A builder of heavy handling and spot-welding robots needs an AC servo motor with a holding brake and an absolute encoder for its robots' main axes. Each robot takes three, 3,000 a year in all. The motor bolts to a gearbox that splashes oil at the shaft, and it works among weld spatter, dust and water spray at 0 to 40 °C. The arm must not sink when power fails, and must know its position when power returns.

The robot fixes these interfaces:
- A pad 220 mm square with a bore for a 200 h7 pilot, 5 mm deep, and four M12 bolts on a 235 mm circle, tightened from the motor's side. Only the power connection may overhang the pad.
- A plain shaft, 32 h6, projecting 52 mm, with three M5 threads on a 13 mm circle in its end to clamp the robot's gear.
- Upright receptacles MS3102A24-11P for power and brake, and MS3102A20-29P for signals.

| Need | Target or limit |
|---|---|
| Output | 5.5 kW at 2,000 r/min (26.3 N m) |
| Peak torque, top speed | 75 N m, 3,000 r/min |
| Supply | 200 V three-phase; brake 24 V, at most 1.5 A |
| Holding torque without power | at least 45 N m |
| Cogging | at most 1 % of rated torque |
| Position | absolute, at least 16 bits a turn, turns counted with the robot off |
| Gear load on shaft | 780 N across, 290 N along |
| Length behind mounting face | at most 265 mm |
| Connector top above shaft axis | at most 180 mm |
| Mass | at most 30 kg |
| Protection | IP65 |
| Works cost | about 700 euros |

**Design reasoning**

**What the gearbox asks of the shaft**

With the 780 N gear load at the very end of the shaft, the front bearing carries 780 × 205 / 130.5 = 1.2 kN. At the end of the 32 mm section the bending stress is 11 MPa and 75 N m adds 12 MPa of shear. Even tripled for the sharp step they combine to about 70 MPa, and 42CrMo4 stands some 300 in fatigue. The given shaft size is therefore ample, and the hard problems are length, heat, smooth torque and sealing.

**Short and wide**

Torque grows with the square of the bore and only in proportion to core length. I use nearly the full pad: a core 190 mm outside, 117 in the bore and 56 long. A slimmer motor with an 80 mm bore needs a core 120 mm long and ends about 302 mm behind the face. Even with all 265 mm used, the bore can't fall below about 96.

At 26.3 N m the mean shear in the air gap is 26.3 / (2π × 0.058² × 0.056) = 22 kPa. Whether the frame can shed the losses without a fan isn't shown yet.

**Ten poles that don't cog**

Twelve slots and ten poles give 60 cogging periods a turn. With straight magnets I estimate 0.7 N m, or 2.7 % of rated torque, which fails. Each pole is therefore four magnets in a row, and the two middle ones stand 3° on, half a period, so the rows cancel. The short magnets also cut eddy loss.

The 5 mm NdFeB magnets are bonded to a turned steel core. At 3,000 r/min each 15 g magnet pulls outward with about 81 N on 380 mm² of glue, or 0.2 MPa. An aramid band 0.6 thick backs up the glue and leaves an air gap of 0.9.

**A winding that a needle can reach**

Separate teeth are easy to wind but must be joined into a round core. I keep the stamped ring closed. A 2.7 mm needle passes the 4 mm slot mouths and the 3.7 mm lanes between coils.

Each coil has 32 turns of two 1.18 mm strands, with two pairs in parallel per phase. I expect 0.86 N m per ampere, so rated torque takes 31 A and each coil carries 15.3 A, or 7 A/mm². The back-EMF between lines at 3,000 r/min is 0.86 × 314 / √3 = 156 V, which leaves some room under 200 V for the winding's own drop.

Moulded PPS end insulators, film slot liners and wedges separate copper from iron. Three identical flat copper bars and a star ring join the coils. They are laser-cut, because 9,000 bars a year don't need a press tool and the cost aim is tight.

**A housing in three lengths**

Aluminium is settled by mass: the frame and both ends weigh about 5.8 kg, and in cast iron they would add nearly 10 kg and break the 30 kg limit.

The frame is a sawn 6063-T6 extrusion. Its fins, pads and bolt channels come free with the length, where a cast frame would need draft and more machining. That choice serves the cost aim. The barrel is 214 across, so an 18 mm M12 socket head on the 235 circle clears it by 1.5.

The front bracket has a solid flange 18 thick and is gravity die-cast in A356, which feeds thick sections better than pressure casting. The thinner rear plate, encoder cover and pedestal are pressure die-cast in A380. Four M8 through bolts clamp the three lengths together. At 15 N m each pulls about 9.4 kN, and at a friction of 0.1 the joints hold 4 × 9,400 × 0.1 × 0.1 = 376 N m, five times the 75 N m peak.

The frame is shrunk on the stator at 180 °C with 0.25 of interference. With the frame at 100 °C and the core at 110, about 0.1 is left. I estimate that this holds 1,400 N m. The shrink distorts the frame's ends, so both registers are bored afterwards, true to the stator bore.

**Bearings in warm aluminium**

The seal track is 35 across to clear the 32 mm shaft, so the front bearing becomes a 6308 with a 40 mm bore. A 6206 floats behind.

A casting 80 K warmer opens a 94 mm seat by 0.086 more than steel does. A steel liner shrunk in with at least 0.09 keeps only 0.004 there, which smoothing of the surfaces can use up. Still, the bearing seats inside the liners open less than bare aluminium would. A wave washer holds the front outer ring on its shoulder with 900 N, 590 at the worst tolerance, against 290 N of thrust.

**The brake goes round the bearing**

The brake is 40.5 mm long. Stacked behind the front bearing it would add 18 mm of frame and shaft. Nested round the bearing boss, it costs only 22.5 mm beyond the bearing.

Six springs of 212 N press the armature on a lined disc. One friction face would hold 27 N m, which is too little. Two faces hold 2 × 0.35 × 1,272 × 0.0605 = 54 N m, and rated torque is still held at a friction of 0.18. The disc slides on a toothed hub keyed to the shaft. The coil takes 30 W at 24 V, or 1.25 A.

**An encoder that comes off alone**

The encoder is a self-contained unit on the rear plate, under its own cover. It has its own small bearings, so motor shaft run-out doesn't reach the glass disc. A slotted Oldham coupling with sprung lips takes the offset without backlash; how much spring the lips keep after creep in the heat is to be worked out. Unequal slot halves and unevenly spaced screws let it go together one way only, which preserves the commutation angle when the same encoder is refitted.

An optical read head rated at 18 bits gives the angle, but it can't count whole turns with the robot off. A Hall sensor in line with the spindle's magnet does that on the robot's backup battery. Only 1 mm is free in front of the board, so the sensor sits on the back, about 3 mm from the magnet, where I expect a field of about 50 mT.

**Leads and seals**

The power receptacle stands on a pedestal 30 high, which leaves 13.8 mm between the solder cups and the floor for bending the leads. AWG 10 phase leads have loops that let the receptacle lift 25 mm for soldering. Two AWG 12 earth leads end on a bare seat in the frame, under a screw of their own. The brake leads pass the stator in an insulating tube and end in a keyed plug.

A double-lip FKM seal faces the gearbox oil. O-rings seal both spigots, and nitrile gaskets seal the cover, pedestal and receptacles.

**Order of assembly and service**

1. Wind, weld and varnish the stator, shrink the frame on, size the registers, and solder the leads.
2. Build the rotor and slide the brake on loose. The hub and bearing centre it before its plate screws are tightened.
3. Fit the front bracket, then lower the wound frame over the rotor. Plug in the brake while the frame is 35 mm short of its seat.
4. Fit the rear plate and through bolts, then the oil seal, encoder and cover.

The encoder is replaced from the rear. Reaching the brake means stripping the motor, which is the price of the short layout.

**Check against the brief**

- Output, peak torque and speed: to be tested. The back-EMF stays under 200 V, but the winding's drop under load and the frame's cooling have to be worked out first; the copper alone loses about 250 W when hot.
- Supply: running from 200 V is to be tested with the output; brake current met at 1.25 A, or 1.36 with the coil at 0 °C, against 1.5.
- Holding torque: 54 N m by calculation at the lining's lowest rated friction. It falls to the required 45 if the springs lose 16 %, so their tolerance, heat and wear must be summed; to be tested once run in.
- Cogging: to be tested; estimated at 0.15 %.
- Position: not yet met, and then to be tested. The read head is rated at 18 bits, but its match to the code disc is still to be confirmed. The Hall sensor counts the turns, but its draw on the backup battery has to be worked out before release.
- Shaft loads: met, by the stresses and clamp force above; 1.2 kN is about 3 % of a 6308's dynamic rating.
- Length: met, 238 mm. Connector top: met, 163 mm of 180. Pad outline and interfaces: met, with pilot 200 h7 × 4, holes on 235, shaft 32 h6 × 52, three M5 on 13, and the signal receptacle 9 mm inside the pad.
- Mass: met by estimate, 27 kg; to be weighed.
- IP65 and the 0 to 40 °C range: to be tested. Weld spatter: not shown; paint and gasket edges must be tried in it, and shielded if they burn.
- Cost: not costed; quotes must be set against the 700 euros. The extruded frame, closed stator ring and laser-cut bars serve it.

Weak spots I must close:
- The winding has no temperature sensor, so the amplifier has to judge its heat from the current. The builder must confirm that it does, or a thermistor goes on the two spare power pins.
- The through bolts' threads are in cast aluminium, which limits their torque. Heating can nearly double the bolts' pull, to some 18 kN, so the stripping load of their 11 mm of engagement must be worked out, and the threads tested hot.
- The front liner keeps almost none of its shrink when the casting is 80 K warmer, so it needs more shrink or a retaining compound, and its hold is to be tested hot too.
- The read head's track radius and reticle, and both sensors' pin numbers, must be checked against data sheets before discs and boards are ordered.

design.py (build123d, millimetres) builds the pieces and their assembly, and ends with product, the parts list, where each made piece names the folder of its shop programs. Its other words: bodies: what moves as one, the first standing still; joins: how the copies of a body hold; joints: a tree, each at 0 in the pose drawn; after: joints that move first; stops: copies that meet at the end of a range; springs: their two ends; cables: drawn only; order: each copy with the way it comes from, and how far; show: about six seconds of the product at work; stands: false if it is held, hung or bolted down; mounted: what a wall, door or bench holds; part_of: the larger machine; carries: the load of its use; yearly: how many are made in a year; spec: the ratings, loads, sizes and flows of such a product; drives: what moves each axis; tolerances: datums, sizes and fits that matter, by piece. Part 1 of 3:

FILE: design.py
"""Flat AC servo motor, 5.5 kW at 2,000 r/min, with holding brake and absolute encoder, for a heavy robot's main axes.

Round pieces are built about their own z axis, which points to the rear of the motor; their y is up.
Sizes that end in _X are stations along the shaft, from the mounting face.
"""
import math
from functools import cache

from build123d import *


# ---- General
STOCK, BRACKET_STOCK = 0.5, 1.5  # machining stock on the die castings, and on the gravity casting
DRAFT, CORE_DRAFT = 1.5, 3
GASKET_T, GASKET_GAP = 1, 0.8  # as cut, as squeezed
PITCH = {3: 0.5, 4: 0.7, 5: 0.8, 6: 1, 8: 1.25, 10: 1.5}
CLEARANCE = {3: 3.4, 4: 4.5, 5: 5.5, 8: 9}
SOCKET_HEADS, SOCKET_DEPTH = {3: (5.5, 2.5), 4: (7, 3), 5: (8.5, 4), 8: (13, 6)}, 0.55  # head and key; depth in diameters
SIDES = (0, 90, 180, 270)
DIAGONALS = (45, 135, 225, 315)

# ---- Front bracket
FLANGE, FLANGE_CORNER_D, FLANGE_T, FLANGE_EAR_T = 220, 268, 18, 16
AXIS_Z = FLANGE / 2
PILOT_D, PILOT_H = 200, 4  # pilot 200 h7
MOUNT_PCD, MOUNT_D = 235, 13.5  # four M12 bolts
JACK_PCD, JACK_M, JACK_OFFSET = 250, 10, 8  # jacking threads, degrees off the diagonals
EJECTOR_D, EJECTOR_DEPTH, HOLE_CHAMFER = 10, 0.3, 0.6
DISH_D, DISH_X, HUB_D, HUB_BLEND = 191, 2, 59, 5
DISH_RIB_W, DISH_RIB_H = 6, 3
WEB_X, BOSS_D, BOSS_X = 7, 102, 31  # inner face of the web, bearing boss
INNER_RIB_W, INNER_RIB_X, BRAKE_POST_D = 4, 13, 14
SEAL_D, SEAL_OD, SEAL_W = 35, 52, 7  # DIN 3760 AS
SEAL_X, SEAL_LIP_D, SEAL_LIP_T = -3, 44, 2
REGISTER_D, REGISTER_L, REGISTER_PLAY = 194, 8.5, 0.02  # the frame's registers are sized last, with the stator shrunk in and true to its bore
SPIGOT_L, SPIGOT_BORE = 8, 182
ORING_D, ORING_CORD, ORING_GROOVE_W, ORING_LAND = 190, 2.5, 3.4, 2
RELIEF_D, RELIEF_OD, RELIEF_DEPTH = 215, 225, 0.8  # relief in the joint faces, which opens as a slit at each pad
LAND_EDGE, LAND_TIP = (110, 58), (92, 66.5)  # where the raised land leaves the flange's side and meets the last fin

# ---- Frame
FRAME_X, FRAME_L = FLANGE_T, 136
BARREL_D, FRAME_BORE = 214, 187
PAD_W = 51
RIB_ANGLE, RIB_W, RIB_TOP = 30, 17, 122.5
FIN_T, ROOT_FILLET = 3, 1
FINS = ((41, 110), (-41, 110), (-56.5, 107.5), (-64.5, 93))  # off the pad's middle, tip from the axis
GROOVE_D, GROOVE_STEP = 1, 0.75  # fine cooling grooves, degrees apart
GROOVE_BANDS = ((15, 8), (35.75, 20), (55, 2), (60, 8), (69.5, 8))  # first angle, count
BOLT_R, BOLT_M, BOLT_L = 112.5, 8, 155
BOLT_ANGLES = tuple(RIB_ANGLE + a for a in SIDES)
BOLT_THREAD_L, BOLT_TAP = 28, 13
CROSS_HOLE_D, CROSS_HOLE_X = 8, FRAME_X + FRAME_L / 2
WASHER_OD, WASHER_T, PAD_WASHER_OD, PAD_WASHER_T = 12.7, 2, 7, 1.2  # DIN 7980, M8 and M4

# ---- Rear plate
PLATE_X, PLATE_T = FRAME_X + FRAME_L, 6
LOBE_D, NOTCH_D, NOTCH_RIB, NOTCH_FIN = 247, 217, 70, 68
SEAT_H = 13  # raised seat of the cover and the encoder
PLATE_WEB, PLATE_BOSS_D, PLATE_BOSS_L, PLATE_POCKET_D, PLATE_POCKET_Z = 4.5, 73, 10, 103, 8.5
PLATE_BORE, PLATE_RIB_H, PLATE_POST_D = 54, 5, 9

# ---- Encoder cover
COVER_X = PLATE_X + SEAT_H + GASKET_GAP
COVER_L, COVER_D, COVER_DRAFT, COVER_WALL = 70, 88, 1, 3
COVER_BASE_R = COVER_D / 2 + COVER_L * math.tan(math.radians(COVER_DRAFT))
FOOT_D, FOOT_T = 112, 6
COVER_SCREW_R, COVER_SCREW_M, COVER_SCREW_L, COVER_TAP = 50, 4, 14, 8.5
STOP_OD, STOP_BORE, STOP_PLAY = 9, 4.3, 0.3  # ISO 7089 washers in the gasket, as thick as it is when squeezed
COVER_RIB_T, COVER_RIB_TIP, COVER_RIB_EDGE, COVER_RIB_ANGLES = 3, 1.2, 0.8, (30, 150, 210, 240, 300, 330)
BLOCK_W, BLOCK_CAST_TOP, BLOCK_TOP, BLOCK_TOP_L, BLOCK_SLOPE = 56.5, 79.8, 78.5, 58.5, 13
BLOCK_RIB_W, BLOCK_RIB_H = 6, 11

# ---- Pedestal and receptacles (MS3102, shell sizes 24 and 20)
PEDESTAL, PEDESTAL_H, PEDESTAL_DRAFT = 45.5, 30, 1
PEDESTAL_X, PEDESTAL_Z = 131, FLANGE + GASKET_GAP
PEDESTAL_WALL, PEDESTAL_FLOOR, PEDESTAL_BOSS_D = 3, 4, 7
PEDESTAL_LAND, PEDESTAL_LAND_R = 37, 3  # it bears on the frame inside the gasket
PEDESTAL_SCREWS, SPOT_D, SPOT_DEPTH = ((0, 14.6), (0, -14.6)), 7.5, 0.3  # their spot faces stay bare and earth the pedestal
EARTH_SCREW, EARTH_SEAT = (-12, 6), (10, 24)  # the lug lies on a bare seat in the frame, in an opening of the pedestal's floor
PAD_SCREW_M, PAD_SCREW_L, EARTH_SCREW_L, PAD_TAP = 4, 12, 10, 9
WINDOW, WINDOW_R, WINDOW_OFF = (17, 20), 5, 4.5  # lead window
SLEEVE_T, SLEEVE_L, SLEEVE_PLAY = 1, 19.5, 0.1  # its lining
POWER = dict(flange=44.5, holes=34.9, hole=3.7, thread=38.1, bore=33.4, tail=34.9)  # 1 1/2-18 UNEF
SIGNAL = dict(flange=38.1, holes=29.4, hole=3.2, thread=31.8, bore=27, tail=28.6)  # 1 1/4-18 UNEF
SHELL_FLANGE_T, SHELL_H, SHELL_DEPTH, SHELL_TAIL_L, SHELL_PITCH, CUP_L, COLLAR_L = 3, 18.5, 15, 9, 25.4 / 18, 4, 0.8
SHELL_SCREW_M, SHELL_SCREW_L, SHELL_TAP, SHELL_PLAY = 3, 10, 7.5, 0.6
POWER_Z = PEDESTAL_Z + PEDESTAL_H + GASKET_GAP
SIGNAL_OFF, SIGNAL_GASKET = 20.3, 40.5
SIGNAL_X, SIGNAL_Z = COVER_X + SIGNAL_OFF, AXIS_Z + BLOCK_TOP + GASKET_GAP
PHASE_PIN_D, AUX_PIN_D, SIGNAL_PIN_D = 3.6, 2.4, 1.6  # contact sizes 8, 12 and 16
POWER_PIN_H, SIGNAL_PIN_H = 18.5, 14.5
PHASE_PINS = ((0, 10), (0, 0), (0, -10))  # U, V, W
AUX_PINS = tuple((x, y) for x in (7.7, -7.7) for y in (7.5, 0, -7.5))  # earth, earth, spare, brake +, brake -, spare
SIGNAL_PINS = ((0, 0), *((r * math.cos(2 * math.pi * k / n), r * math.sin(2 * math.pi * k / n)) for r, n in ((4.6, 5), (9.3, 11)) for k in range(n)))
LUG_T, LUG_W, LUG_NECK, LUG_BARREL_D, LUG_BARREL_L, LUG_TILT, LUG_ANGLE = 1, 8.5, 5.5, 5.6, 6.5, 30, -90

# ---- Bearings: bore, outside, width, inner ring's outside, outer ring's inside
FRONT_BEARING, REAR_BEARING, SMALL_BEARING = (40, 90, 23, 56, 78), (30, 62, 16, 40, 52), (8, 16, 5, 10.6, 11.1)
FRONT_BEARING_X, REAR_BEARING_X = 11, 145
FRONT_BEARING_END = FRONT_BEARING_X + FRONT_BEARING[2]
BEARING_SHOULDER_D, BALLS, BEARING_PRESS = 80, 8, 0.015
# Steel liners keep the seats' fit when the castings warm up. The shrink closes them, so their bores are sized last, in the castings.
LINER_WALL, LINER_SHRINK, LINER_PLAY, LINER_BAND = 2, 0.09, 0.015, 0.022  # the bands of liner and casting only add to the shrink
FRONT_LINER_D, REAR_LINER_D = FRONT_BEARING[1] + 2 * LINER_WALL, REAR_BEARING[1] + 2 * LINER_WALL
# Wave washers: outside, bore, thickness, height as fitted, waves
CLAMP_WAVE = (89.4, 79, 1, 1.6, 6)  # 2.4 high when free: 900 N, and 590 at the worst tolerance, hold the front ring on its shoulder against 290 N of thrust
REAR_WAVE = (61.6, 52.3, 0.7, 2.8, 3)  # 4.5 high when free: 120 N
SMALL_WAVE = (15.6, 12.8, 0.2, 0.9, 3)  # 1.9 high when free: 20 N

# ---- Stator: twelve slots
# The frame is shrunk on at 180 C. With the frame at 100 C and the core at 110 C, 0.1 of the shrink is left, which holds 1,400 N m.
STATOR_D, STATOR_SHRINK, STATOR_BORE = 190, 0.25, 117
LAMINATION_T, LAMINATIONS = 0.35, 160
STACK_X, STACK_L = 71, LAMINATION_T * LAMINATIONS
STACK_END = STACK_X + STACK_L
TEETH, TOOTH_W, SHOE_R, YOKE_R, SLOT_MOUTH = 12, 18, 60.5, 82, 4
HALF_PITCH = 180 / TEETH
FIRST_TOOTH = 90 - HALF_PITCH  # a slot lies under the lead window
TOOTH_ANGLES = tuple(FIRST_TOOTH + 360 * k / TEETH for k in range(TEETH))
NOTCH_W, NOTCH_DEPTH, SEAM_NOTCHES, PEG_NOTCHES = 6, 4, (30, 120, 210, 300), (90, 270)  # degrees from the first tooth
CONDUIT_R, CONDUIT_D, CONDUIT_BORE, CONDUIT_OUT = 90.8, 5, 4, 2  # the brake's leads pass behind the first tooth
INSULATOR_BASE, INSULATOR_CAP, INSULATOR_H, INSULATOR_WALL, INSULATOR_FLANGE, INSULATOR_DRAFT = 3, 4, 12, 2, (1.4, 27), 0.6
PEG_W, PEG_L, PEG_PLAY, CARRIER_PEGS = 4, 2.5, 0.1, (60, 180, 270)
FILM_T, FILM_PLAY, FILM_BEND, FILM_CUFF = 0.25, 0.05, 0.3, 2.8  # slot liner; its cuffs give 3 of creepage from wire to iron
WEDGE_T, WEDGE_W, WEDGE_BLADE, WEDGE_OUT = 1.2, 10, (1.6, 1.2), 8
# A coil is 32 turns of two strands of 1.18 (1.25 over the enamel), wound one strand after the other. The needle, 2.7 wide, passes the slot's mouth and the lane
# between two coils. The strands take 64 % of the 156 mm2 that a coil's side may fill.
COIL_END, COIL_LANE, COIL_SET, COIL_INNER, COIL_CORNER = 7.5, 3.7, 0.4, 1.7, 1.3
COIL_LEAD_D, LEAD_OUT, LINK_H, LINK_ANGLE = 2.5, 1.2, 10, 4
CARRIER_X, CARRIER_ID, CARRIER_OD, CARRIER_LAND_D = STACK_END + INSULATOR_H, 76, 172, 117
CARRIER_WALL, CARRIER_SHELF, CARRIER_T, CARRIER_WINDOW_D = 1.4, 2, 3, 7
BUS_T, BUS_W, BUS_PLAY, BUS_EYE_D = 1.52, 5, 0.3, 2.7
BUS_X = CARRIER_X + CARRIER_WALL
STAR_R, BUS_INNER_R, BUS_OUTER_R = 63.5, 71.5, 80.5
# Neighbouring coils are wound from one wire, the first clockwise and the second the other way. Every second pair is joined the other way round, so the teeth
# run U+ U- V- V+ W+ W- U- U+ V+ V- W- W+, and the two pairs of a phase, half a turn apart, work in parallel.
BUS_TEETH, STAR_TEETH = ((7, 0), (3, 8), (11, 4)), (1, 2, 5, 6, 9, 10)  # inner and outer eye of the bars U, V and W; eyes of the star ring
BUS_ARC, STAR_ARC = 5 * 360 / TEETH, 9 * 360 / TEETH
COIL_LEADS = (*((r, TOOTH_ANGLES[k]) for teeth in BUS_TEETH for r, k in zip((BUS_INNER_R, BUS_OUTER_R), teeth)), *((STAR_R, TOOTH_ANGLES[k]) for k in STAR_TEETH))
BLADE, BARREL = (9, 4, 1), (6.4, 12)  # phase terminal: length, width, thickness; outside, length
TERMINALS = ((127, -1), (23, 1), (83, 1))  # degrees along its bar, and the way that it points
PHASE_LEAD_D, PHASE_LEAD_BEND, PHASE_LOOP_R, PHASE_LEAD_PITCH = 3.6, 11, (47, 41, 47), 6

# ---- Rotor: ten poles
AIR_GAP, BAND_T, MAGNET_T, POLES, MAGNET_ARC = 0.9, 0.6, 5, 10, 30
MAGNET_ROWS = 4  # a pole in four lengths has about a quarter of the eddy loss
MAGNET_L = STACK_L / MAGNET_ROWS
MAGNET_SKEW = 180 / math.lcm(TEETH, POLES)  # half a period of the cogging: the middle rows stand so far on, and cancel that of the outer rows
MAGNET_PLACES = tuple((STACK_X + row * MAGNET_L, 360 * k / POLES + (MAGNET_SKEW if 0 < row < MAGNET_ROWS - 1 else 0)) for row in range(MAGNET_ROWS) for k in range(POLES))
CORE_D = STATOR_BORE - 2 * (AIR_GAP + BAND_T + MAGNET_T)
CORE_BORE, CORE_SHRINK, CORE_RECESS_D, CORE_RECESS = 50, 0.05, 84, 8
CORE_KEY, HUB_KEY = (10, 8, 32, 5), (8, 7, 20, 4)  # DIN 6885: width, height, length, depth in the shaft
FRONT_CLIP = dict(t=1.75, lug=6, b=4.4, groove=37.5, slot=1.85, gap=5.6)  # DIN 471
HUB_CLIP = dict(t=2, lug=6.9, b=5.1, groove=47, slot=2.15, gap=6.3)  # DIN 471

# ---- Shaft
SHAFT_D, SHAFT_OUT, SHAFT_STEP_X = 32, 52, -6  # 32 h6
END_PCD, END_M, END_ANGLES, CENTRE_D = 13, 5, (25, 145, 265), 4
END_TAP = 12
JOURNAL_X, COLLAR_D, NECK_D, STUB_D, STUB_L, HUB_PLAY, PRESS = 5, 58, 38, 12, 5.5, 0.03, 0.03
STUB_FLAT, STUB_FLAT_L = 5.5, 4.5  # under the set screw, from the axis

# ---- Brake: 54 N m, 24 V, 30 W
BRAKE_X, BRAKE_D, BRAKE_L, BRAKE_BORE, BRAKE_R = 16, 170, 24, 104, 77.5
POLE_X = BRAKE_X + BRAKE_L
FIELD_ID, FIELD_OD, FIELD_DEPTH = 116, 140, 18
FIELD_LEAD_D, FIELD_LEAD_ANGLE = 6, FIRST_TOOTH
BRAKE_SOCKET_X, BRAKE_SOCKET, BRAKE_SOCKET_FLOOR, BRAKE_PLUG, BRAKE_WAY_PITCH = 27, (7.4, 4.2, 12), 5, (6, 2.8, 13), 2.5
BRAKE_GAP, ARMATURE_T, ARMATURE_BORE = 0.2, 6, 84  # spacer, armature and lined disc hold the gap within 0.06; the magnet, hot and at 21.6 V, pulls in across 0.4
DISC_D, DISC_T, LINING_T, LINING_BORE = 138, 2.8, 1.5, 104
LINING_R, LINING_PLUG_D, LINING_PLUGS = (DISC_D + LINING_BORE) / 4, 8, 8  # the compound is pressed through holes in the disc
FIXED_T, FIXED_BORE = 4.5, 96
ARMATURE_X = POLE_X + BRAKE_GAP
DISC_X = ARMATURE_X + ARMATURE_T + LINING_T
FIXED_X = DISC_X + DISC_T + LINING_T
SPACER_D, SPACER_PLAY, SPACER_ANGLES, SPACER_TAP = 10, 0.4, (0, 120, 240), 10
SPRING_WIRE, SPRING_D, SPRING_COILS, SPRING_FREE, SPRING_POCKET_D = 1.9, 10, 6, 23.3, 10.5
SPRING_ANGLES, SPRING_L = tuple(range(30, 360, 60)), FIELD_DEPTH + BRAKE_GAP
BRAKE_SCREW_M, BRAKE_SCREW_L, BRAKE_SINK_D, BRAKE_SINK, BRAKE_TAP = 5, 25, 9.5, 7, 9.5
CSK_D = 11.2  # ISO 10642 M5
HUB_X, HUB_L, MODULE, HUB_TEETH, BACKLASH = 41, 22, 2, 38, 0.4

# ---- Encoder: stations from its seat on the rear plate
ENCODER_X = PLATE_X + SEAT_H
COUPLING_X, COUPLING_D, COUPLING_L = REAR_BEARING_X + REAR_BEARING[2] + 0.5, 26, 10.5
SET_SCREW_M, SET_SCREW_L, SET_SCREW_Z = 3, 6, 3
SLOT_WIDTHS, SLOT_DEPTH, FUNNEL, FUNNEL_ANGLE = (6, 4), 4.5, 2.8, 30  # each slot has a wide and a narrow half, so the coupling goes together one way only
TONGUE_H, TONGUE_PRESS, LIP_R, LIP_W, LIP_T = 4.4, 0.08, 9.5, 5, 0.9
OLDHAM_T, OLDHAM_BORE, OLDHAM_FLOAT = 3, 12, 0.4
OLDHAM_X = COUPLING_X + COUPLING_L + OLDHAM_FLOAT
BODY_PILOT_L, BODY_FLANGE_D, BODY_FLANGE_T, BODY_BARREL_D, BODY_TOP_D, BODY_TOP_T, BODY_L = 2.5, 79, 4, 36, 63, 14, 36
BODY_CHAMBER_D, BODY_CHAMBER_L, BODY_SHOULDER_D, BODY_PLAY, BOND_PLAY = 30, 19, 13, 0.05, 0.02
SIGHT_D, SIGHT_Z = 8, 9  # the coupling is seen and turned through this hole as the encoder goes on
SMALL_BEARINGS_Z = (BODY_CHAMBER_L, BODY_L - SMALL_BEARING[2])
SMALL_WAVE_Z = BODY_CHAMBER_L + SMALL_BEARING[2]
BODY_SCREW_R, BODY_SCREW_ANGLES = 36, (90, 205, 335)  # unevenly spaced, so the encoder fits one way only
BODY_SCREW_M, BODY_SCREW_L, BODY_TAP = 3, 10, 7.5
SPINDLE_HUB_X = ENCODER_X + BODY_CHAMBER_L
SPINDLE_HUB_L, SPINDLE_HUB_NOSE, SPINDLE_HUB_BORE = SPINDLE_HUB_X - OLDHAM_X - OLDHAM_T - OLDHAM_FLOAT, 0.7, 7.98
SPINDLE_PRESS, SPINDLE_GRIP, SPINDLE_SHOULDER_D, SPINDLE_SHOULDER_L, SPINDLE_FLANGE_D, SPINDLE_TOP = 0.004, 5.5, 10.4, 1.5, 24, 7  # seat 8 k5
CODE_D, CODE_BORE, CODE_T = 47, 14, 1.1
CODE_PLAY = 0.2  # a side: the disc is pushed true to its tracks within 0.003 under a microscope, turning in its own bearings, before the glue is cured
TURN_MAGNET_D, TURN_MAGNET_L, GLUE_PLAY = 6, 2.5, 0.1
# Light from a spot 0.15 across, at the focus of the lens, crosses the 0.25 from tracks to reticle with 0.004 of blur; the 1,024 lines are 0.13 apart.
TRACK_R, LAMP_ANGLE, LAMP_WAY_D, LAMP_PITCH = 21, 270, 5, 2.54
LAMP_D, LAMP_L, LAMP_RIM_D, LAMP_RIM_T, LAMP_CHIP, LAMP_PIN_L = 4.7, 2.5, 5.4, 0.2, 1.1, 4  # TO-46
LENS_D, LENS_EDGE, LENS_T, LENS_FOCUS = 6, 1.5, 2.46, 8.4
LENS_Z = BODY_L - BODY_TOP_T + LAMP_CHIP + LENS_FOCUS
SENSOR, RETICLE, RETICLE_GAP = (7, 5, 0.9), (5.5, 3.5, 0.5), 0.25
TURN_SENSOR = (3, 3, 0.9)  # on the back of the board, about 3 from the turn magnet, whose field is some 50 mT there
BUSH_D, BUSH_BORE, BUSH_FLANGE_D, BUSH_FLANGE_T = 4.85, 3.7, 6.5, 0.8
STANDOFF_R, STANDOFF_ANGLES, STANDOFF_L, BOARD_SCREW_L = 27.5, (90, 210, 330), 8, 6
BOARD_D, BOARD_T, BOARD_HOLE_D, LAMP_PAD_HOLE = 64, 1.6, 3.2, 0.9
BOARD_X = ENCODER_X + BODY_L + STANDOFF_L
CODE_Z = STANDOFF_L - SENSOR[2] - RETICLE[2] - RETICLE_GAP - CODE_T
SOCKET_Y, SOCKET, SOCKET_FLOOR, PLUG, WAYS, WAY_PITCH = 16, (19.95, 5, 6.6), 1.75, (15.8, 3.9, 6.85), 7, 2  # JST PH

UP = (Align.CENTER, Align.CENTER, Align.MIN)
DOWN = (Align.CENTER, Align.CENTER, Align.MAX)


# ---- Sketch helpers
def polar(r, angle):
    return r * math.cos(math.radians(angle)), r * math.sin(math.radians(angle))


def lean(height, angle):
    return height * math.tan(math.radians(angle))


def ring_of(r, angles, z=0):
    return [Pos(*polar(r, a), z) for a in angles]


def square_of(pitch):
    return [(i * pitch / 2, j * pitch / 2) for i, j in ((1, 1), (-1, 1), (-1, -1), (1, -1))]


def turned(angles):
    return [Rot(0, 0, a) for a in angles]


def chamfered(points):
    """Breaks each corner that is given as (r, z, chamfer)."""
    out = []
    for k, (r, z, *size) in enumerate(points):
        if not size:
            out.append((r, z))
            continue
        for r1, z1, *_ in (points[k - 1], points[(k + 1) % len(points)]):
            share = size[0] / math.hypot(r1 - r, z1 - z)
            out.append((r + (r1 - r) * share, z + (z1 - z) * share))
    return out


def outline(points, plane=Plane.XY):
    """A polygon; a corner that is given as (x, y, radius) is rounded."""
    with BuildSketch(plane) as sketch:
        with BuildLine():
            Polyline(*[p[:2] for p in points], close=True)
        make_face()
        for x, y, radius in (p for p in points if len(p) == 3):
            fillet(sketch.vertices().sort_by_distance((x, y, 0))[0], radius)
    return sketch.sketch


def section(points):
    """Half the section of a round piece, as (r, z)."""
    return outline(points, Plane.XZ)


def bore_section(profile):
    return section([(0, profile[0][1]), *profile, (0, profile[-1][1])])


def tap_drill_depth(m, depth):
    return depth + 1.5 * PITCH[m] + 0.1


@cache
def tapped_hole(m, depth):
    """A blind thread from z = 0 downward, with the room that the tap drill leaves under it."""
    core, floor = (m - PITCH[m]) / 2, -tap_drill_depth(m, depth)
    with BuildPart() as hole:
        revolve(section([(0, 0), (m / 2, 0), (m / 2, -depth), (core, -depth), (core, floor), (0, floor - lean(core, 20))]), axis=Axis.Z)
    return hole.part


def rib(r0, r1, width, height, z):
    """A drafted radial rib with rounded roots that stands on z; a negative height hangs under it."""
    foot, root, base = width / 2 + 1.2, z - math.copysign(0.05, height), z - math.copysign(0.5, height)
    half = [(foot, base), (foot, root), (width / 2, root, 1), (width / 2 - lean(abs(height), CORE_DRAFT), z + height, width / 4)]
    with BuildPart() as part:
        extrude(outline([*half, *[(-p[0], *p[1:]) for p in reversed(half)]], Plane.YZ.offset(r0)), amount=r1 - r0, dir=(1, 0, 0))
    return part.part


def tube(outside, bore, length):
    with BuildPart() as part:
        Cylinder(outside / 2, length, align=UP)
        Hole(bore / 2)
    return part.part


# ---- Housing
def lobed_outline(side, corner_d, notch_d, rib_edge, fin_edge):
    """The frame's outline without its fins: a square with round corners, notched for the mounting bolts."""
    with BuildSketch() as notch:
        Polygon(*rib_edge, (FLANGE / 2, FLANGE / 2), *fin_edge, align=None)
        Circle(notch_d / 2, mode=Mode.SUBTRACT)
    with BuildSketch() as lobed:
        Rectangle(side, side)
        Circle(corner_d / 2, mode=Mode.INTERSECT)
        with Locations(turned(SIDES)):
            add(notch.sketch, mode=Mode.SUBTRACT)
        fillet(lobed.vertices(), 1.5)
    return lobed.sketch


def spigot_profile(face, way):
    """The spigot that enters the frame, with its O-ring groove, from its tip to the joint face."""
    r = (REGISTER_D - REGISTER_PLAY) / 2
    steps = [(SPIGOT_BORE / 2 - 1, SPIGOT_L), (r, SPIGOT_L, 0.8), (r, ORING_LAND + ORING_GROOVE_W), (ORING_D / 2, ORING_LAND + ORING_GROOVE_W), (ORING_D / 2, ORING_LAND), (r, ORING_LAND), (r, 0), (FLANGE_CORNER_D / 2 + 1, 0)]
    return [(p[0], face + way * p[1]) for p in chamfered(steps)]


BRACKET_FACE = chamfered([(DISH_D / 2 - 1, -PILOT_H), (PILOT_D / 2, -PILOT_H, 0.6), (PILOT_D / 2, 0), (FLANGE_CORNER_D / 2 + 1, 0)])
BRACKET_SEAL_BORE = chamfered([(HUB_D / 2 + 1, -PILOT_H), (SEAL_OD / 2, -PILOT_H, 0.7), (SEAL_OD / 2, SEAL_X + SEAL_W), (SEAL_LIP_D / 2, SEAL_X + SEAL_W), (SEAL_LIP_D / 2, WEB_X)])
BRACKET_SEAT = chamfered([(BOSS_D / 2 + 1, BOSS_X), (FRONT_LINER_D / 2, BOSS_X, 0.5), (FRONT_LINER_D / 2, FRONT_BEARING_X), (BEARING_SHOULDER_D / 2 - 1, FRONT_BEARING_X)])
BRACKET_SPIGOT = spigot_profile(FLANGE_T, 1)
JACK_ANGLES = tuple(a + JACK_OFFSET for a in DIAGONALS)


@cache
def front_bracket_casting():
    stock = BRACKET_STOCK
    tip, spigot, boss, lip = -PILOT_H - stock, FLANGE_T + SPIGOT_L + stock, BOSS_X + stock, SEAL_X + SEAL_W
    seal_r, seat_r, register_r = SEAL_OD / 2 - stock, FRONT_LINER_D / 2 - stock, REGISTER_D / 2 + stock
    with BuildPart() as casting:
        with BuildSketch(Plane.XY.offset(-stock)) as flange:
            Rectangle(FLANGE, FLANGE)
            Circle(FLANGE_CORNER_D / 2, mode=Mode.INTERSECT)
            fillet(flange.vertices(), 2)
        extrude(amount=FLANGE_EAR_T + stock, taper=1)
        fin_edge = [(LAND_EDGE[1] - 2, LAND_EDGE[0] + 5), LAND_TIP[::-1], (LAND_TIP[1], BARREL_D / 3)]
        rib_edge = [polar(r, RIB_ANGLE + math.degrees(math.asin((RIB_W / 2 + 0.7) / r))) for r in (REGISTER_D / 2, FLANGE_CORNER_D / 2)]
        land = lobed_outline(FLANGE - 0.8, LOBE_D + 2.5, BARREL_D, rib_edge, fin_edge).moved(Pos(0, 0, FLANGE_EAR_T))  # room for an M12 washer
        extrude(land, amount=FLANGE_T + stock - FLANGE_EAR_T, taper=CORE_DRAFT)
        Hole(DISH_D / 2 + 1)
        # pilot, dish, seal hub, bearing boss and spigot
        revolve(section([
            (PILOT_D / 2 + 4, 0), (PILOT_D / 2 + 4, -stock), (PILOT_D / 2 + stock + 0.2, -stock, 1), (PILOT_D / 2 + stock, tip), (DISH_D / 2, tip), (DISH_D / 2 - 0.6, DISH_X, 2), (HUB_D / 2 + 1, DISH_X, HUB_BLEND), (HUB_D / 2, tip, 1.5),
            (seal_r, tip), (seal_r - 0.4, lip - stock, 0.8), (SEAL_LIP_D / 2 - stock, lip - stock), (SEAL_LIP_D / 2 - stock - 0.2, lip + SEAL_LIP_T),
            (BEARING_SHOULDER_D / 2 - 0.4, lip + SEAL_LIP_T, 1.5), (BEARING_SHOULDER_D / 2, FRONT_BEARING_X + stock), (seat_r - 0.7, FRONT_BEARING_X + stock, 0.8), (seat_r, boss),
            (BOSS_D / 2 - 1, boss), (BOSS_D / 2, WEB_X, 2), (SPIGOT_BORE / 2 - 0.8, WEB_X, 2), (SPIGOT_BORE / 2, spigot), (register_r, spigot), (register_r + 0.3, FLANGE_T + stock, 1), (register_r + 3, FLANGE_T + stock), (register_r + 3, FLANGE_T)]), axis=Axis.Z)
        with Locations(turned(DIAGONALS)):
            add(rib(HUB_D / 2 - 1, DISH_D / 2 + 1, DISH_RIB_W, -DISH_RIB_H, DISH_X))
        with Locations(turned(SIDES + DIAGONALS)):
            add(rib(BOSS_D / 2 - 2, SPIGOT_BORE / 2 + 1, INNER_RIB_W, INNER_RIB_X - WEB_X, WEB_X))
        with Locations(ring_of(BRAKE_R, DIAGONALS, WEB_X)):
            Cone(BRAKE_POST_D / 2, BRAKE_POST_D / 2 - 0.5, BRAKE_X + stock - WEB_X, align=UP)
        revolve(face_relief(FLANGE_T, 1, stock), axis=Axis.Z, mode=Mode.SUBTRACT)
        with Locations(ring_of(JACK_PCD / 2, [a - JACK_OFFSET for a in DIAGONALS], FLANGE_EAR_T - EJECTOR_DEPTH)):
            Cylinder(EJECTOR_D / 2, 1, align=UP, mode=Mode.SUBTRACT)
    return casting.part


def face_relief(face, way, stock):
    floor, top = face - way * RELIEF_DEPTH, face + way * 2 * stock
    return section([(RELIEF_D / 2, floor, 0.6), (RELIEF_OD / 2, floor, 0.6), (RELIEF_OD / 2 + 0.2, top), (RELIEF_D / 2 - 0.2, top)])


def turned_off(profile, z):
    """The stock between a turned profile and the plane z."""
    return section([*profile, (profile[-1][0], z), (profile[0][0], z)])


def make_front_bracket():
    with BuildPart() as bracket:
        add(front_bracket_casting())
        revolve(turned_off(BRACKET_FACE, -2 * PILOT_H), axis=Axis.Z, mode=Mode.SUBTRACT)
        revolve(bore_section([(BRACKET_SEAL_BORE[0][0], -2 * PILOT_H), *BRACKET_SEAL_BORE]), axis=Axis.Z, mode=Mode.SUBTRACT)
        revolve(bore_section([(BRACKET_SEAT[0][0], BOSS_X + 2), *BRACKET_SEAT]), axis=Axis.Z, mode=Mode.SUBTRACT)
        revolve(turned_off(BRACKET_SPIGOT, BOSS_X), axis=Axis.Z, mode=Mode.SUBTRACT)
        with Locations(ring_of(BRAKE_R, DIAGONALS, BRAKE_X)):
            Cylinder(BRAKE_POST_D / 2 + 1, 2, align=UP, mode=Mode.SUBTRACT)
            add(tapped_hole(BRAKE_SCREW_M, BRAKE_TAP), mode=Mode.SUBTRACT)
        with Locations(ring_of(BOLT_R, BOLT_ANGLES, FLANGE_T)):
            add(tapped_hole(BOLT_M, BOLT_TAP), mode=Mode.SUBTRACT)
        for pcd, angles, d in ((MOUNT_PCD, DIAGONALS, MOUNT_D), (JACK_PCD, JACK_ANGLES, JACK_M)):
            with Locations([p for a in ring_of(pcd / 2, angles) for p in (a * Pos(0, 0, FLANGE_EAR_T), a * Rot(180, 0, 0))]):
                CounterSinkHole(d / 2, d / 2 + HOLE_CHAMFER, counter_sink_angle=90)
    return bracket.part


@cache
def frame_section():
    with BuildSketch() as quarter:
        with Locations((FLANGE / 2, 0)):
            RectangleRounded(12, PAD_W, 1, align=(Align.MAX, Align.CENTER))
        for off, tip in FINS:
            root = math.sqrt((BARREL_D / 2 - 4) ** 2 - off ** 2)
            with Locations(((tip + root) / 2, off)):
                SlotOverall(tip - root, FIN_T)
        with Locations(Rot(0, 0, RIB_ANGLE) * Pos(RIB_TOP, 0)):
            RectangleRounded(20, RIB_W, 1, align=(Align.MAX, Align.CENTER))
    with BuildSketch() as profile:
        Circle(BARREL_D / 2)
        with Locations(turned(SIDES)):
            add(quarter.sketch)
        fillet(profile.vertices().filter_by(lambda v: abs(math.hypot(v.X, v.Y) - BARREL_D / 2) < 0.001), ROOT_FILLET)
        with Locations(ring_of(BARREL_D / 2, [a + first + k * GROOVE_STEP for a in SIDES for first, count in GROOVE_BANDS for k in range(count)])):
            Circle(GROOVE_D / 2, mode=Mode.SUBTRACT)
        Circle(FRAME_BORE / 2, mode=Mode.SUBTRACT)
        with Locations(ring_of(BOLT_R, BOLT_ANGLES)):
            Circle(CLEARANCE[BOLT_M] / 2, mode=Mode.SUBTRACT)
    return profile.sketch


def register_profile(face, way):
    """The frame's register, with a 20 degree lead-in for the O-ring."""
    r = REGISTER_D / 2
    return [(r + lean(1.5, 20), face), (r, face + way * 1.5), (r, face + way * REGISTER_L)]


FRAME_FRONT_BORE = [*register_profile(0, 1), (FRAME_BORE / 2 - 0.5, REGISTER_L)]
FRAME_REAR_BORE = chamfered([*register_profile(FRAME_L, -1), (STATOR_D / 2, FRAME_L - REGISTER_L, 0.5), (STATOR_D / 2, STACK_X - FRAME_X), (FRAME_BORE / 2 - 0.5, STACK_X - FRAME_X)])
PAD_PLANE = Plane(origin=(0, FLANGE / 2, PEDESTAL_X - FRAME_X), x_dir=(0, 0, 1), z_dir=(0, 1, 0))


def make_frame():
    cross_hole = Pos(BOLT_R, 0, CROSS_HOLE_X - FRAME_X) * Rot(0, 90, 0)
    with BuildPart() as frame:
        extrude(frame_section(), amount=FRAME_L)
        for bore in (FRAME_FRONT_BORE, FRAME_REAR_BORE):
            revolve(bore_section(bore), axis=Axis.Z, mode=Mode.SUBTRACT)
        with Locations([Rot(0, 0, a) * cross_hole for a in BOLT_ANGLES]):
            Cylinder(CROSS_HOLE_D / 2, RIB_W, align=UP, mode=Mode.SUBTRACT)
        with BuildSketch(PAD_PLANE):
            with Locations((WINDOW_OFF, 0)):
                RectangleRounded(*WINDOW, WINDOW_R)
        extrude(amount=-(FLANGE - FRAME_BORE) / 2, mode=Mode.SUBTRACT)
        with BuildSketch(PAD_PLANE):
            with Locations((EARTH_SCREW[0], 0)):
                SlotOverall(*EARTH_SEAT[::-1], rotation=90)
        extrude(amount=-SPOT_DEPTH, mode=Mode.SUBTRACT)
        with Locations([PAD_PLANE.location * Pos(*p) for p in (*PEDESTAL_SCREWS, (*EARTH_SCREW, -SPOT_DEPTH))]):
            add(tapped_hole(PAD_SCREW_M, PAD_TAP), mode=Mode.SUBTRACT)
    return frame.part


def cover_outline(radius, width, top):
    """The foot of the cover: a circle and the connector block."""
    with BuildSketch() as foot:
        Circle(radius)
        Rectangle(width, top, align=(Align.CENTER, Align.MIN))
        fillet(foot.vertices().filter_by(lambda v: v.Y > 0), 1.5)
    return foot.sketch


WAVE_Z = REAR_BEARING_X + REAR_BEARING[2] - PLATE_X
PLATE_FLOOR = WAVE_Z + REAR_WAVE[3]
PLATE_SEAT = chamfered([(PLATE_BOSS_D / 2 + 1, -PLATE_BOSS_L), (REAR_LINER_D / 2, -PLATE_BOSS_L, 0.5), (REAR_LINER_D / 2, PLATE_FLOOR), (PLATE_BORE / 2, PLATE_FLOOR), (PLATE_BORE / 2, SEAT_H + 1)])
PLATE_SPIGOT = spigot_profile(0, -1)


@cache
def rear_plate_casting():
    spigot, boss, web, seat = -SPIGOT_L - STOCK, -PLATE_BOSS_L - STOCK, PLATE_T - PLATE_WEB, SEAT_H + STOCK
    seat_r, register_r, floor = REAR_LINER_D / 2 - STOCK, REGISTER_D / 2 + STOCK, PLATE_FLOOR - STOCK
    with BuildPart() as pocket:  # the block's seat is cored out on both sides of a rib
        with BuildSketch():
            RectangleRounded(BLOCK_W / 2 - 7, BLOCK_CAST_TOP / 2 - 8, 3, align=(Align.CENTER, Align.MAX))
        extrude(amount=PLATE_POCKET_Z - web - 0.2, taper=CORE_DRAFT)
        fillet(pocket.edges().group_by(Axis.Z)[-1], 1)
    with BuildPart() as casting:
        rim = lobed_outline(FLANGE, LOBE_D, NOTCH_D, [(BARREL_D / 3, NOTCH_RIB), (FLANGE / 2 + 5, NOTCH_RIB)], [(NOTCH_FIN, FLANGE / 2 + 5), (NOTCH_FIN, BARREL_D / 3)]).moved(Pos(0, 0, -STOCK))
        extrude(rim, amount=PLATE_T + STOCK, taper=2)
        chamfer(casting.faces().sort_by(Axis.Z)[-1].edges(), 0.5)
        extrude(cover_outline(FOOT_D / 2 + 0.5, BLOCK_W + 1, BLOCK_CAST_TOP).moved(Pos(0, 0, PLATE_T)), amount=seat - PLATE_T, taper=2)
        revolve(section([(SPIGOT_BORE / 2 - 1, 0), (SPIGOT_BORE / 2 - 1, spigot), (register_r, spigot), (register_r + 0.3, -STOCK, 0.8), (register_r + 2, -STOCK), (register_r + 2, 0)]), axis=Axis.Z)
        Cylinder(PLATE_BOSS_D / 2 + 1, -boss, align=DOWN)
        # the hollow between boss and spigot, and the cored bearing seat
        revolve(section([(SPIGOT_BORE / 2 + 0.1, boss - 1), (SPIGOT_BORE / 2 - 0.6, web, 2), (PLATE_POCKET_D / 2, web, 2), (PLATE_POCKET_D / 2 - 0.5, PLATE_POCKET_Z, 2), (PLATE_BOSS_D / 2 + 0.4, PLATE_POCKET_Z, 2), (PLATE_BOSS_D / 2 - 0.6, boss - 1)]), axis=Axis.Z, mode=Mode.SUBTRACT)
        with Locations([(side * (BLOCK_W / 4 - 0.5), BLOCK_CAST_TOP - PLATE_WEB, web) for side in (1, -1)]):
            add(pocket.part, mode=Mode.SUBTRACT)
        revolve(bore_section([(seat_r, boss), (seat_r - 0.7, floor, 0.8), (PLATE_BORE / 2 - STOCK, floor), (PLATE_BORE / 2 - STOCK - 0.3, seat)]), axis=Axis.Z, mode=Mode.SUBTRACT)
        with Locations(turned(SIDES + DIAGONALS)):
            add(rib(PLATE_BOSS_D / 2 - 2, PLATE_POCKET_D / 2 + 2, INNER_RIB_W + 1, web - PLATE_RIB_H - PLATE_POCKET_Z, PLATE_POCKET_Z))
            add(rib(PLATE_POCKET_D / 2 + 2, SPIGOT_BORE / 2 + 2, INNER_RIB_W - 0.5, -PLATE_RIB_H, web))
        with Locations(ring_of(COVER_SCREW_R, DIAGONALS, PLATE_POCKET_Z + 0.5)):
            Cone(PLATE_POST_D / 2 - 0.5, PLATE_POST_D / 2, PLATE_POCKET_Z, align=DOWN)
        with Locations(ring_of(BODY_SCREW_R, BODY_SCREW_ANGLES, PLATE_POCKET_Z + 0.5)):
            Cone(BODY_SCREW_M, BODY_SCREW_M + 0.4, PLATE_POCKET_Z - 2, align=DOWN)
        revolve(face_relief(0, -1, STOCK), axis=Axis.Z, mode=Mode.SUBTRACT)
    return casting.part


def make_rear_plate():
    with BuildPart() as plate:
        add(rear_plate_casting())
        revolve(turned_off(PLATE_SPIGOT, -PLATE_BOSS_L), axis=Axis.Z, mode=Mode.SUBTRACT)
        revolve(bore_section([(PLATE_SEAT[0][0], -PLATE_BOSS_L - 1), *PLATE_SEAT]), axis=Axis.Z, mode=Mode.SUBTRACT)
        split(bisect_by=Plane.XY.offset(SEAT_H), keep=Keep.BOTTOM)
        with Locations(ring_of(BOLT_R, BOLT_ANGLES)):
            Hole(CLEARANCE[BOLT_M] / 2)
        with Locations(ring_of(COVER_SCREW_R, DIAGONALS, SEAT_H)):
            add(tapped_hole(COVER_SCREW_M, COVER_TAP), mode=Mode.SUBTRACT)
        with Locations(ring_of(BODY_SCREW_R, BODY_SCREW_ANGLES, SEAT_H)):
            add(tapped_hole(BODY_SCREW_M, BODY_TAP), mode=Mode.SUBTRACT)
    return plate.part


def liner_profile(bearing, length):
    """From the end that goes in first, where the boring tool runs out in a chamfer."""
    bore, outside = (bearing[1] + LINER_PLAY) / 2, (bearing[1] + LINER_SHRINK) / 2 + LINER_WALL
    return chamfered([(bore, 0, 0.5), (outside, 0, 0.8), (outside, length), (bore, length, 0.8)])


FRONT_LINER, REAR_LINER = liner_profile(FRONT_BEARING, BOSS_X - FRONT_BEARING_X), liner_profile(REAR_BEARING, PLATE_BOSS_L + PLATE_FLOOR)


def make_front_liner():
    with BuildPart() as liner:
        revolve(section(FRONT_LINER), axis=Axis.Z)
    return liner.part


def make_rear_liner():
    with BuildPart() as liner:
        revolve(section(REAR_LINER), axis=Axis.Z)
    return liner.part


BLOCK_PLANE = Plane(origin=(0, BLOCK_TOP, SIGNAL_OFF), x_dir=(0, 0, 1), z_dir=(0, 1, 0))


def connector_block(wall, draft):
    """The block on the cover, or with a wall the room inside it."""
    with BuildPart() as block:
        with BuildSketch(Plane.XY.offset(-STOCK)):
            with Locations((0, BLOCK_CAST_TOP - wall - bool(wall))):
                Rectangle(BLOCK_W - 2 * wall, BLOCK_CAST_TOP - 20, align=(Align.CENTER, Align.MAX))
        extrude(amount=COVER_L - wall, taper=draft)
        split(bisect_by=Plane(origin=(0, BLOCK_TOP, BLOCK_TOP_L - wall), z_dir=(0, *polar(1, 90 - BLOCK_SLOPE))), keep=Keep.BOTTOM)
        fillet(block.edges().filter_by(lambda e: e.center().Z > 1 and e.center().Y > COVER_D / 2), 1.2)
    return block.part


@cache
def cover_room():
    with BuildPart() as room:
        inner = COVER_BASE_R - COVER_WALL
        revolve(bore_section([(inner, -STOCK), (inner - lean(COVER_L, DRAFT), COVER_L - COVER_WALL, 2)]), axis=Axis.Z)
        add(connector_block(COVER_WALL, DRAFT))
        with BuildSketch(Plane.XY.offset(COVER_L)):  # two ribs take the receptacle's screws
            with Locations([(side * SIGNAL["holes"] / 2, BLOCK_TOP) for side in (1, -1)]):
                RectangleRounded(BLOCK_RIB_W + 3, 2 * BLOCK_RIB_H + 3, 3.5)
        extrude(amount=-COVER_L - 1, taper=1.2, mode=Mode.SUBTRACT)
    return room.part


@cache
def encoder_cover_casting():
    with BuildPart() as gusset:
        tip = (COVER_D / 2 + COVER_RIB_TIP, COVER_L - 2.5, COVER_RIB_TIP)
        extrude(section([(COVER_D / 2 - 1, FOOT_T - 1), (FOOT_D / 2 - 0.4, FOOT_T - 1), tip, (COVER_D / 2 - 1, COVER_L - 2)]), amount=COVER_RIB_T, both=True)
        with BuildSketch(Plane.YZ):
            Trapezoid(COVER_RIB_T + lean(COVER_L, 1), COVER_L, 89.3, align=(Align.CENTER, Align.MIN))
        extrude(amount=FOOT_D, mode=Mode.INTERSECT)
        fillet(gusset.edges().filter_by(lambda e: e.length > COVER_L / 2 and e.center().X > COVER_D / 2), COVER_RIB_EDGE)
    with BuildPart() as casting:
        revolve(bore_section([(FOOT_D / 2, -STOCK), (FOOT_D / 2 - 0.2, FOOT_T, 0.6), (COVER_BASE_R - lean(FOOT_T, COVER_DRAFT), FOOT_T, 0.8), (COVER_D / 2, COVER_L, 2)]), axis=Axis.Z)
        add(connector_block(0, COVER_DRAFT))
        with Locations(turned(COVER_RIB_ANGLES)):
            add(gusset.part)
        add(cover_room(), mode=Mode.SUBTRACT)
    return casting.part


def make_encoder_cover():
    with BuildPart() as cover:
        add(encoder_cover_casting())
        split(bisect_by=Plane.XY, keep=Keep.TOP)
        split(bisect_by=BLOCK_PLANE, keep=Keep.BOTTOM)
        with Locations(ring_of(COVER_SCREW_R, DIAGONALS)):
            Cylinder(CLEARANCE[COVER_SCREW_M] / 2, FOOT_T, align=UP, mode=Mode.SUBTRACT)
        with Locations(BLOCK_PLANE.location):
            Cylinder((SIGNAL["tail"] + SHELL_PLAY) / 2, BLOCK_RIB_H + 3, align=DOWN, mode=Mode.SUBTRACT)
            with Locations(square_of(SIGNAL["holes"])):
                add(tapped_hole(SHELL_SCREW_M, SHELL_TAP), mode=Mode.SUBTRACT)
    return cover.part

@cache
def pedestal_casting():
    top = Plane.XY.offset(PEDESTAL_H + STOCK)
    with BuildPart() as casting:
        with BuildSketch(top):
            RectangleRounded(PEDESTAL, PEDESTAL, 2)
        extrude(amount=-PEDESTAL_H - 2 * STOCK, taper=PEDESTAL_DRAFT)
        with BuildSketch(Plane.XY.offset(-STOCK)):
            RectangleRounded(PEDESTAL_LAND + 3 * STOCK, PEDESTAL_LAND + 3 * STOCK, PEDESTAL_LAND_R + STOCK)
        extrude(amount=-GASKET_GAP, taper=10)
        with BuildSketch(top) as room:
            Rectangle(PEDESTAL - 2 * PEDESTAL_WALL, PEDESTAL - 2 * PEDESTAL_WALL)
            with Locations(square_of(POWER["holes"] + PEDESTAL_BOSS_D)):
                RectangleRounded(2 * PEDESTAL_BOSS_D, 2 * PEDESTAL_BOSS_D, PEDESTAL_BOSS_D / 2, mode=Mode.SUBTRACT)
            fillet(room.vertices().filter_by(lambda v: max(abs(v.X), abs(v.Y)) > POWER["holes"] / 2 + 1), 1.8)
        extrude(amount=PEDESTAL_FLOOR - PEDESTAL_H - STOCK, taper=1.9, mode=Mode.SUBTRACT)
        fillet(casting.faces().filter_by(Plane.XY).sort_by(Axis.Z)[-2].edges(), 0.6)
        with BuildSketch(Plane.XY.offset(PEDESTAL_FLOOR)):
            with Locations((WINDOW_OFF, 0)):
                RectangleRounded(WINDOW[0] + 0.8, WINDOW[1] + 0.8, WINDOW_R + 0.4)
            with Locations((EARTH_SCREW[0], 0)):
                SlotOverall(EARTH_SEAT[1] + 0.8, EARTH_SEAT[0] + 0.8, rotation=90)
        extrude(amount=-PEDESTAL_FLOOR - GASKET_GAP - STOCK, taper=4, mode=Mode.SUBTRACT)
    return casting.part


def make_pedestal():
    with BuildPart() as pedestal:
        add(pedestal_casting())
        split(bisect_by=Plane.XY.offset(-GASKET_GAP), keep=Keep.TOP)
        with BuildSketch():  # rebate for the gasket
            Rectangle(PEDESTAL + 1, PEDESTAL + 1)
            RectangleRounded(PEDESTAL_LAND, PEDESTAL_LAND, PEDESTAL_LAND_R, mode=Mode.SUBTRACT)
        extrude(amount=-GASKET_GAP, mode=Mode.SUBTRACT)
        split(bisect_by=Plane.XY.offset(PEDESTAL_H), keep=Keep.BOTTOM)
        with Locations([(*p, PEDESTAL_FLOOR + 1) for p in PEDESTAL_SCREWS]):
            CounterBoreHole(CLEARANCE[PAD_SCREW_M] / 2, SPOT_D / 2, SPOT_DEPTH + 1)
        with Locations([(*p, PEDESTAL_H) for p in square_of(POWER["holes"])]):
            add(tapped_hole(SHELL_SCREW_M, SHELL_TAP), mode=Mode.SUBTRACT)
    return pedestal.part


# ---- Gaskets
def shell_gasket(shell, side):
    with BuildPart() as gasket:
        with BuildSketch():
            RectangleRounded(side, side, 1.5)
            Circle((shell["tail"] + SHELL_PLAY) / 2, mode=Mode.SUBTRACT)
            with Locations(square_of(shell["holes"])):
                Circle(CLEARANCE[SHELL_SCREW_M] / 2, mode=Mode.SUBTRACT)
        extrude(amount=GASKET_T)
    return gasket.part


def make_power_gasket():
    return shell_gasket(POWER, PEDESTAL + 0.5)


def make_signal_gasket():
    return shell_gasket(SIGNAL, SIGNAL_GASKET)


def make_pedestal_gasket():
    with BuildPart() as gasket:
        with BuildSketch():
            RectangleRounded(PEDESTAL, PEDESTAL, 1.5)
            RectangleRounded(PEDESTAL_LAND + 0.8, PEDESTAL_LAND + 0.8, PEDESTAL_LAND_R, mode=Mode.SUBTRACT)
        extrude(amount=GASKET_T)
    return gasket.part


def make_lead_sleeve():
    """It lines the window through pedestal and frame; its flange lies on z = 0."""
    with BuildPart() as sleeve:
        with BuildSketch():
            RectangleRounded(WINDOW[0] + 2 * SLEEVE_T, WINDOW[1] + 2 * SLEEVE_T, WINDOW_R + SLEEVE_T)
        extrude(amount=SLEEVE_T)
        with BuildSketch():
            RectangleRounded(WINDOW[0] - SLEEVE_PLAY, WINDOW[1] - SLEEVE_PLAY, WINDOW_R)
        extrude(amount=-SLEEVE_L)
        with BuildSketch():
            RectangleRounded(WINDOW[0] - SLEEVE_PLAY - 2 * SLEEVE_T, WINDOW[1] - SLEEVE_PLAY - 2 * SLEEVE_T, WINDOW_R - SLEEVE_T)
        extrude(amount=SLEEVE_L, both=True, mode=Mode.SUBTRACT)
    return sleeve.part


def make_cover_gasket():
    with BuildPart() as gasket:
        with BuildSketch():
            add(cover_outline(FOOT_D / 2, BLOCK_W, BLOCK_TOP))
            add(cover_outline(COVER_BASE_R - COVER_WALL, BLOCK_W - 2 * COVER_WALL - 1, BLOCK_TOP - COVER_WALL - 0.5), mode=Mode.SUBTRACT)
            with Locations(ring_of(COVER_SCREW_R, DIAGONALS)):
                Circle((STOP_OD + STOP_PLAY) / 2, mode=Mode.SUBTRACT)
        extrude(amount=GASKET_T)
    return gasket.part


# ---- Stator
def across_slot(points):
    """Points on one side of the slot that follows the tooth on the x axis, as they lie on its other side."""
    return [(*polar(math.hypot(x, y), 2 * HALF_PITCH - math.degrees(math.atan2(y, x))), *more) for x, y, *more in reversed(points)]


def mouth_edge(x):
    return lean(x, HALF_PITCH) - SLOT_MOUTH / 2 / math.cos(math.radians(HALF_PITCH))


def slot_points():
    """The slot that follows the tooth on the x axis."""
    half = [*((x, mouth_edge(x)) for x in (STATOR_BORE / 2 - 5, SHOE_R)), (SHOE_R, TOOTH_W / 2), (YOKE_R, TOOTH_W / 2)]
    return [*half, (YOKE_R, lean(YOKE_R, HALF_PITCH)), *across_slot(half)]


def make_lamination():
    with BuildPart() as lamination:
        with BuildSketch():
            Circle((STATOR_D + STATOR_SHRINK) / 2)
            Circle(STATOR_BORE / 2, mode=Mode.SUBTRACT)
            with PolarLocations(0, TEETH):
                Polygon(*slot_points(), align=None, mode=Mode.SUBTRACT)
            with Locations([Rot(0, 0, a) * Pos(STATOR_D / 2, 0) for a in SEAM_NOTCHES + PEG_NOTCHES]):
                Rectangle(2 * NOTCH_DEPTH, NOTCH_W, mode=Mode.SUBTRACT)
            with Locations((CONDUIT_R + CONDUIT_D, 0)):
                SlotCenterToCenter(2 * CONDUIT_D, CONDUIT_D + GLUE_PLAY, mode=Mode.SUBTRACT)
        extrude(amount=LAMINATION_T)
    return lamination.part


def make_end_insulator():
    """It covers one end of the core: a crowned bridge and a flange on each tooth, and a wall round the coils."""
    (flange_t, flange_w), crown = INSULATOR_FLANGE, INSULATOR_CAP - INSULATOR_BASE
    peg_r, rise = STATOR_D / 2 - NOTCH_DEPTH + PEG_PLAY, INSULATOR_H - INSULATOR_BASE
    with BuildSketch() as walls:
        RegularPolygon(YOKE_R + INSULATOR_WALL, TEETH, major_radius=False, rotation=HALF_PITCH)
        RegularPolygon(YOKE_R, TEETH, major_radius=False, rotation=HALF_PITCH, mode=Mode.SUBTRACT)
        with PolarLocations(SHOE_R - flange_t / 2, TEETH):
            Rectangle(flange_t, flange_w)
    with BuildPart() as bridge:
        crowned = [(TOOTH_W / 2, 0), (TOOTH_W / 2, INSULATOR_BASE), (TOOTH_W / 2 - crown, INSULATOR_CAP, crown)]
        extrude(outline([*crowned, *[(-y, *more) for y, *more in reversed(crowned)]], Plane.YZ.offset(SHOE_R - 0.5)), amount=YOKE_R - SHOE_R + 1, dir=(1, 0, 0))
    with BuildPart() as insulator:
        extrude(walls.sketch, amount=INSULATOR_BASE)
        extrude(walls.sketch.moved(Pos(0, 0, INSULATOR_BASE)), amount=rise, taper=INSULATOR_DRAFT)
        with PolarLocations(0, TEETH):
            add(bridge.part)
        with Locations([Rot(0, 0, a) * Pos(peg_r + INSULATOR_WALL, 0) for a in PEG_NOTCHES]):  # pegs in the core's notches
            Box(peg_r + 1 - YOKE_R, NOTCH_W - 2 * PEG_PLAY, INSULATOR_WALL, align=(Align.MAX, Align.CENTER, Align.MIN))
            Box(INSULATOR_WALL, NOTCH_W - 2 * PEG_PLAY, PEG_L, align=(Align.MAX, Align.CENTER, Align.MAX))
        with Locations((CONDUIT_R, 0)):  # cradle for the conduit's end
            Box(CONDUIT_R + 1 - YOKE_R, CONDUIT_D + 2 * INSULATOR_WALL, CONDUIT_OUT, align=(Align.MAX, Align.CENTER, Align.MIN))
            Hole((CONDUIT_D + GLUE_PLAY) / 2)
        with Locations([Rot(0, 0, a) * Pos(YOKE_R, 0, INSULATOR_H - PEG_L - PEG_PLAY) for a in CARRIER_PEGS]):
            Box(3 * INSULATOR_WALL, PEG_W + 2 * PEG_PLAY, 2 * PEG_L, align=UP, mode=Mode.SUBTRACT)
    return insulator.part


def film_points(inset, radius):
    """One face of the slot liner, from lip to lip."""
    shoe, flank, yoke = SHOE_R + inset, TOOTH_W / 2 + inset, YOKE_R - inset
    half = [(shoe, mouth_edge(SHOE_R) - FILM_T), (shoe, flank, radius), (yoke, flank, radius)]
    return [*half, (yoke, lean(yoke, HALF_PITCH), radius), *across_slot(half)]


def make_slot_liner():
    with BuildPart() as liner:
        extrude(outline([*film_points(FILM_PLAY, FILM_BEND + FILM_T), *reversed(film_points(FILM_PLAY + FILM_T, FILM_BEND))]), amount=STACK_L / 2 + FILM_CUFF, both=True)
    return liner.part


WEDGE_R = (SHOE_R + FILM_PLAY + FILM_T) / math.cos(math.radians(HALF_PITCH))
WEDGE_H, WEDGE_DROP = (YOKE_R - 2 * COIL_SET) / math.cos(math.radians(HALF_PITCH)) - WEDGE_R, lean(WEDGE_W / 2, HALF_PITCH)


def make_slot_wedge():
    """Its head shuts the slot's mouth over the liner's lips; its blade, along z, stands between the two coils."""
    root, tip, length = WEDGE_BLADE[0] / 2, WEDGE_BLADE[1] / 2, STACK_L + 2 * WEDGE_OUT
    half = [(WEDGE_W / 2, -WEDGE_DROP), (WEDGE_W / 2, WEDGE_T - WEDGE_DROP), (root, WEDGE_T - lean(root, HALF_PITCH), 0.4), (tip, WEDGE_H)]
    with BuildPart() as wedge:
        extrude(outline([(0, 0), *half, *[(-y, *more) for y, *more in reversed(half)]], Plane.YZ), amount=length / 2, both=True)
        with BuildSketch(Plane.XZ):
            with Locations((0, -WEDGE_DROP)):
                Trapezoid(length, WEDGE_H + WEDGE_DROP + 1, 88, align=(Align.CENTER, Align.MIN))
        extrude(amount=WEDGE_W, both=True, mode=Mode.INTERSECT)
    return wedge.part


def make_coil():
    length = STACK_L + 2 * INSULATOR_CAP
    with BuildPart() as coil:
        for x in (SHOE_R + COIL_INNER, YOKE_R - COIL_SET):
            half = lean(x, HALF_PITCH) - COIL_LANE / 2
            with BuildSketch(Plane.YZ.offset(x)):
                RectangleRounded(2 * half, length + 2 * COIL_END, half - TOOTH_W / 2)
        loft(ruled=True)
        with BuildSketch(Plane.YZ):
            RectangleRounded(TOOTH_W + 2 * COIL_SET, length, COIL_CORNER)
        extrude(amount=STATOR_D, mode=Mode.SUBTRACT)
    return coil.part


def arc_through(*places):
    return Edge.make_three_point_arc(*(polar(r, a) for r, a in places))


# A bus bar runs from an inner eye to an outer one, so three like bars lie side by side in one plane.
BUS_PATH = arc_through((BUS_INNER_R, 0), ((BUS_INNER_R + BUS_OUTER_R) / 2, BUS_ARC / 2), (BUS_OUTER_R, BUS_ARC))
STAR_PATH = arc_through((STAR_R, 0), (STAR_R, STAR_ARC / 2), (STAR_R, STAR_ARC))
BUS_ANGLES, STAR_ANGLE = tuple(TOOTH_ANGLES[inner] for inner, _ in BUS_TEETH), TOOTH_ANGLES[STAR_TEETH[0]]


def make_bus_carrier():
    """A window under each eye keeps the plastic from the weld; the shelf keeps the leads' slack from the rotor."""
    with BuildPart() as carrier:
        revolve(section([(CARRIER_ID / 2, 0), (CARRIER_OD / 2, 0), (CARRIER_OD / 2, CARRIER_T, 0.8), (CARRIER_LAND_D / 2, CARRIER_T), (CARRIER_LAND_D / 2 - 3, CARRIER_SHELF), (CARRIER_ID / 2, CARRIER_SHELF, 0.8)]), axis=Axis.Z)
        with BuildSketch(Plane.XY.offset(CARRIER_WALL)):
            for path, angles in ((BUS_PATH, BUS_ANGLES), (STAR_PATH, [STAR_ANGLE])):
                with Locations(turned(angles)):
                    SlotArc(path, BUS_W + BUS_PLAY)
        extrude(amount=CARRIER_T, mode=Mode.SUBTRACT)
        with Locations([Rot(0, 0, FIRST_TOOTH + a) * Pos(YOKE_R + INSULATOR_WALL / 2, 0) for a in CARRIER_PEGS]):
            Box(CARRIER_WALL, PEG_W, PEG_L, align=DOWN)
        with Locations([polar(r, a) for r, a in COIL_LEADS]):
            Hole(CARRIER_WINDOW_D / 2)
    return carrier.part
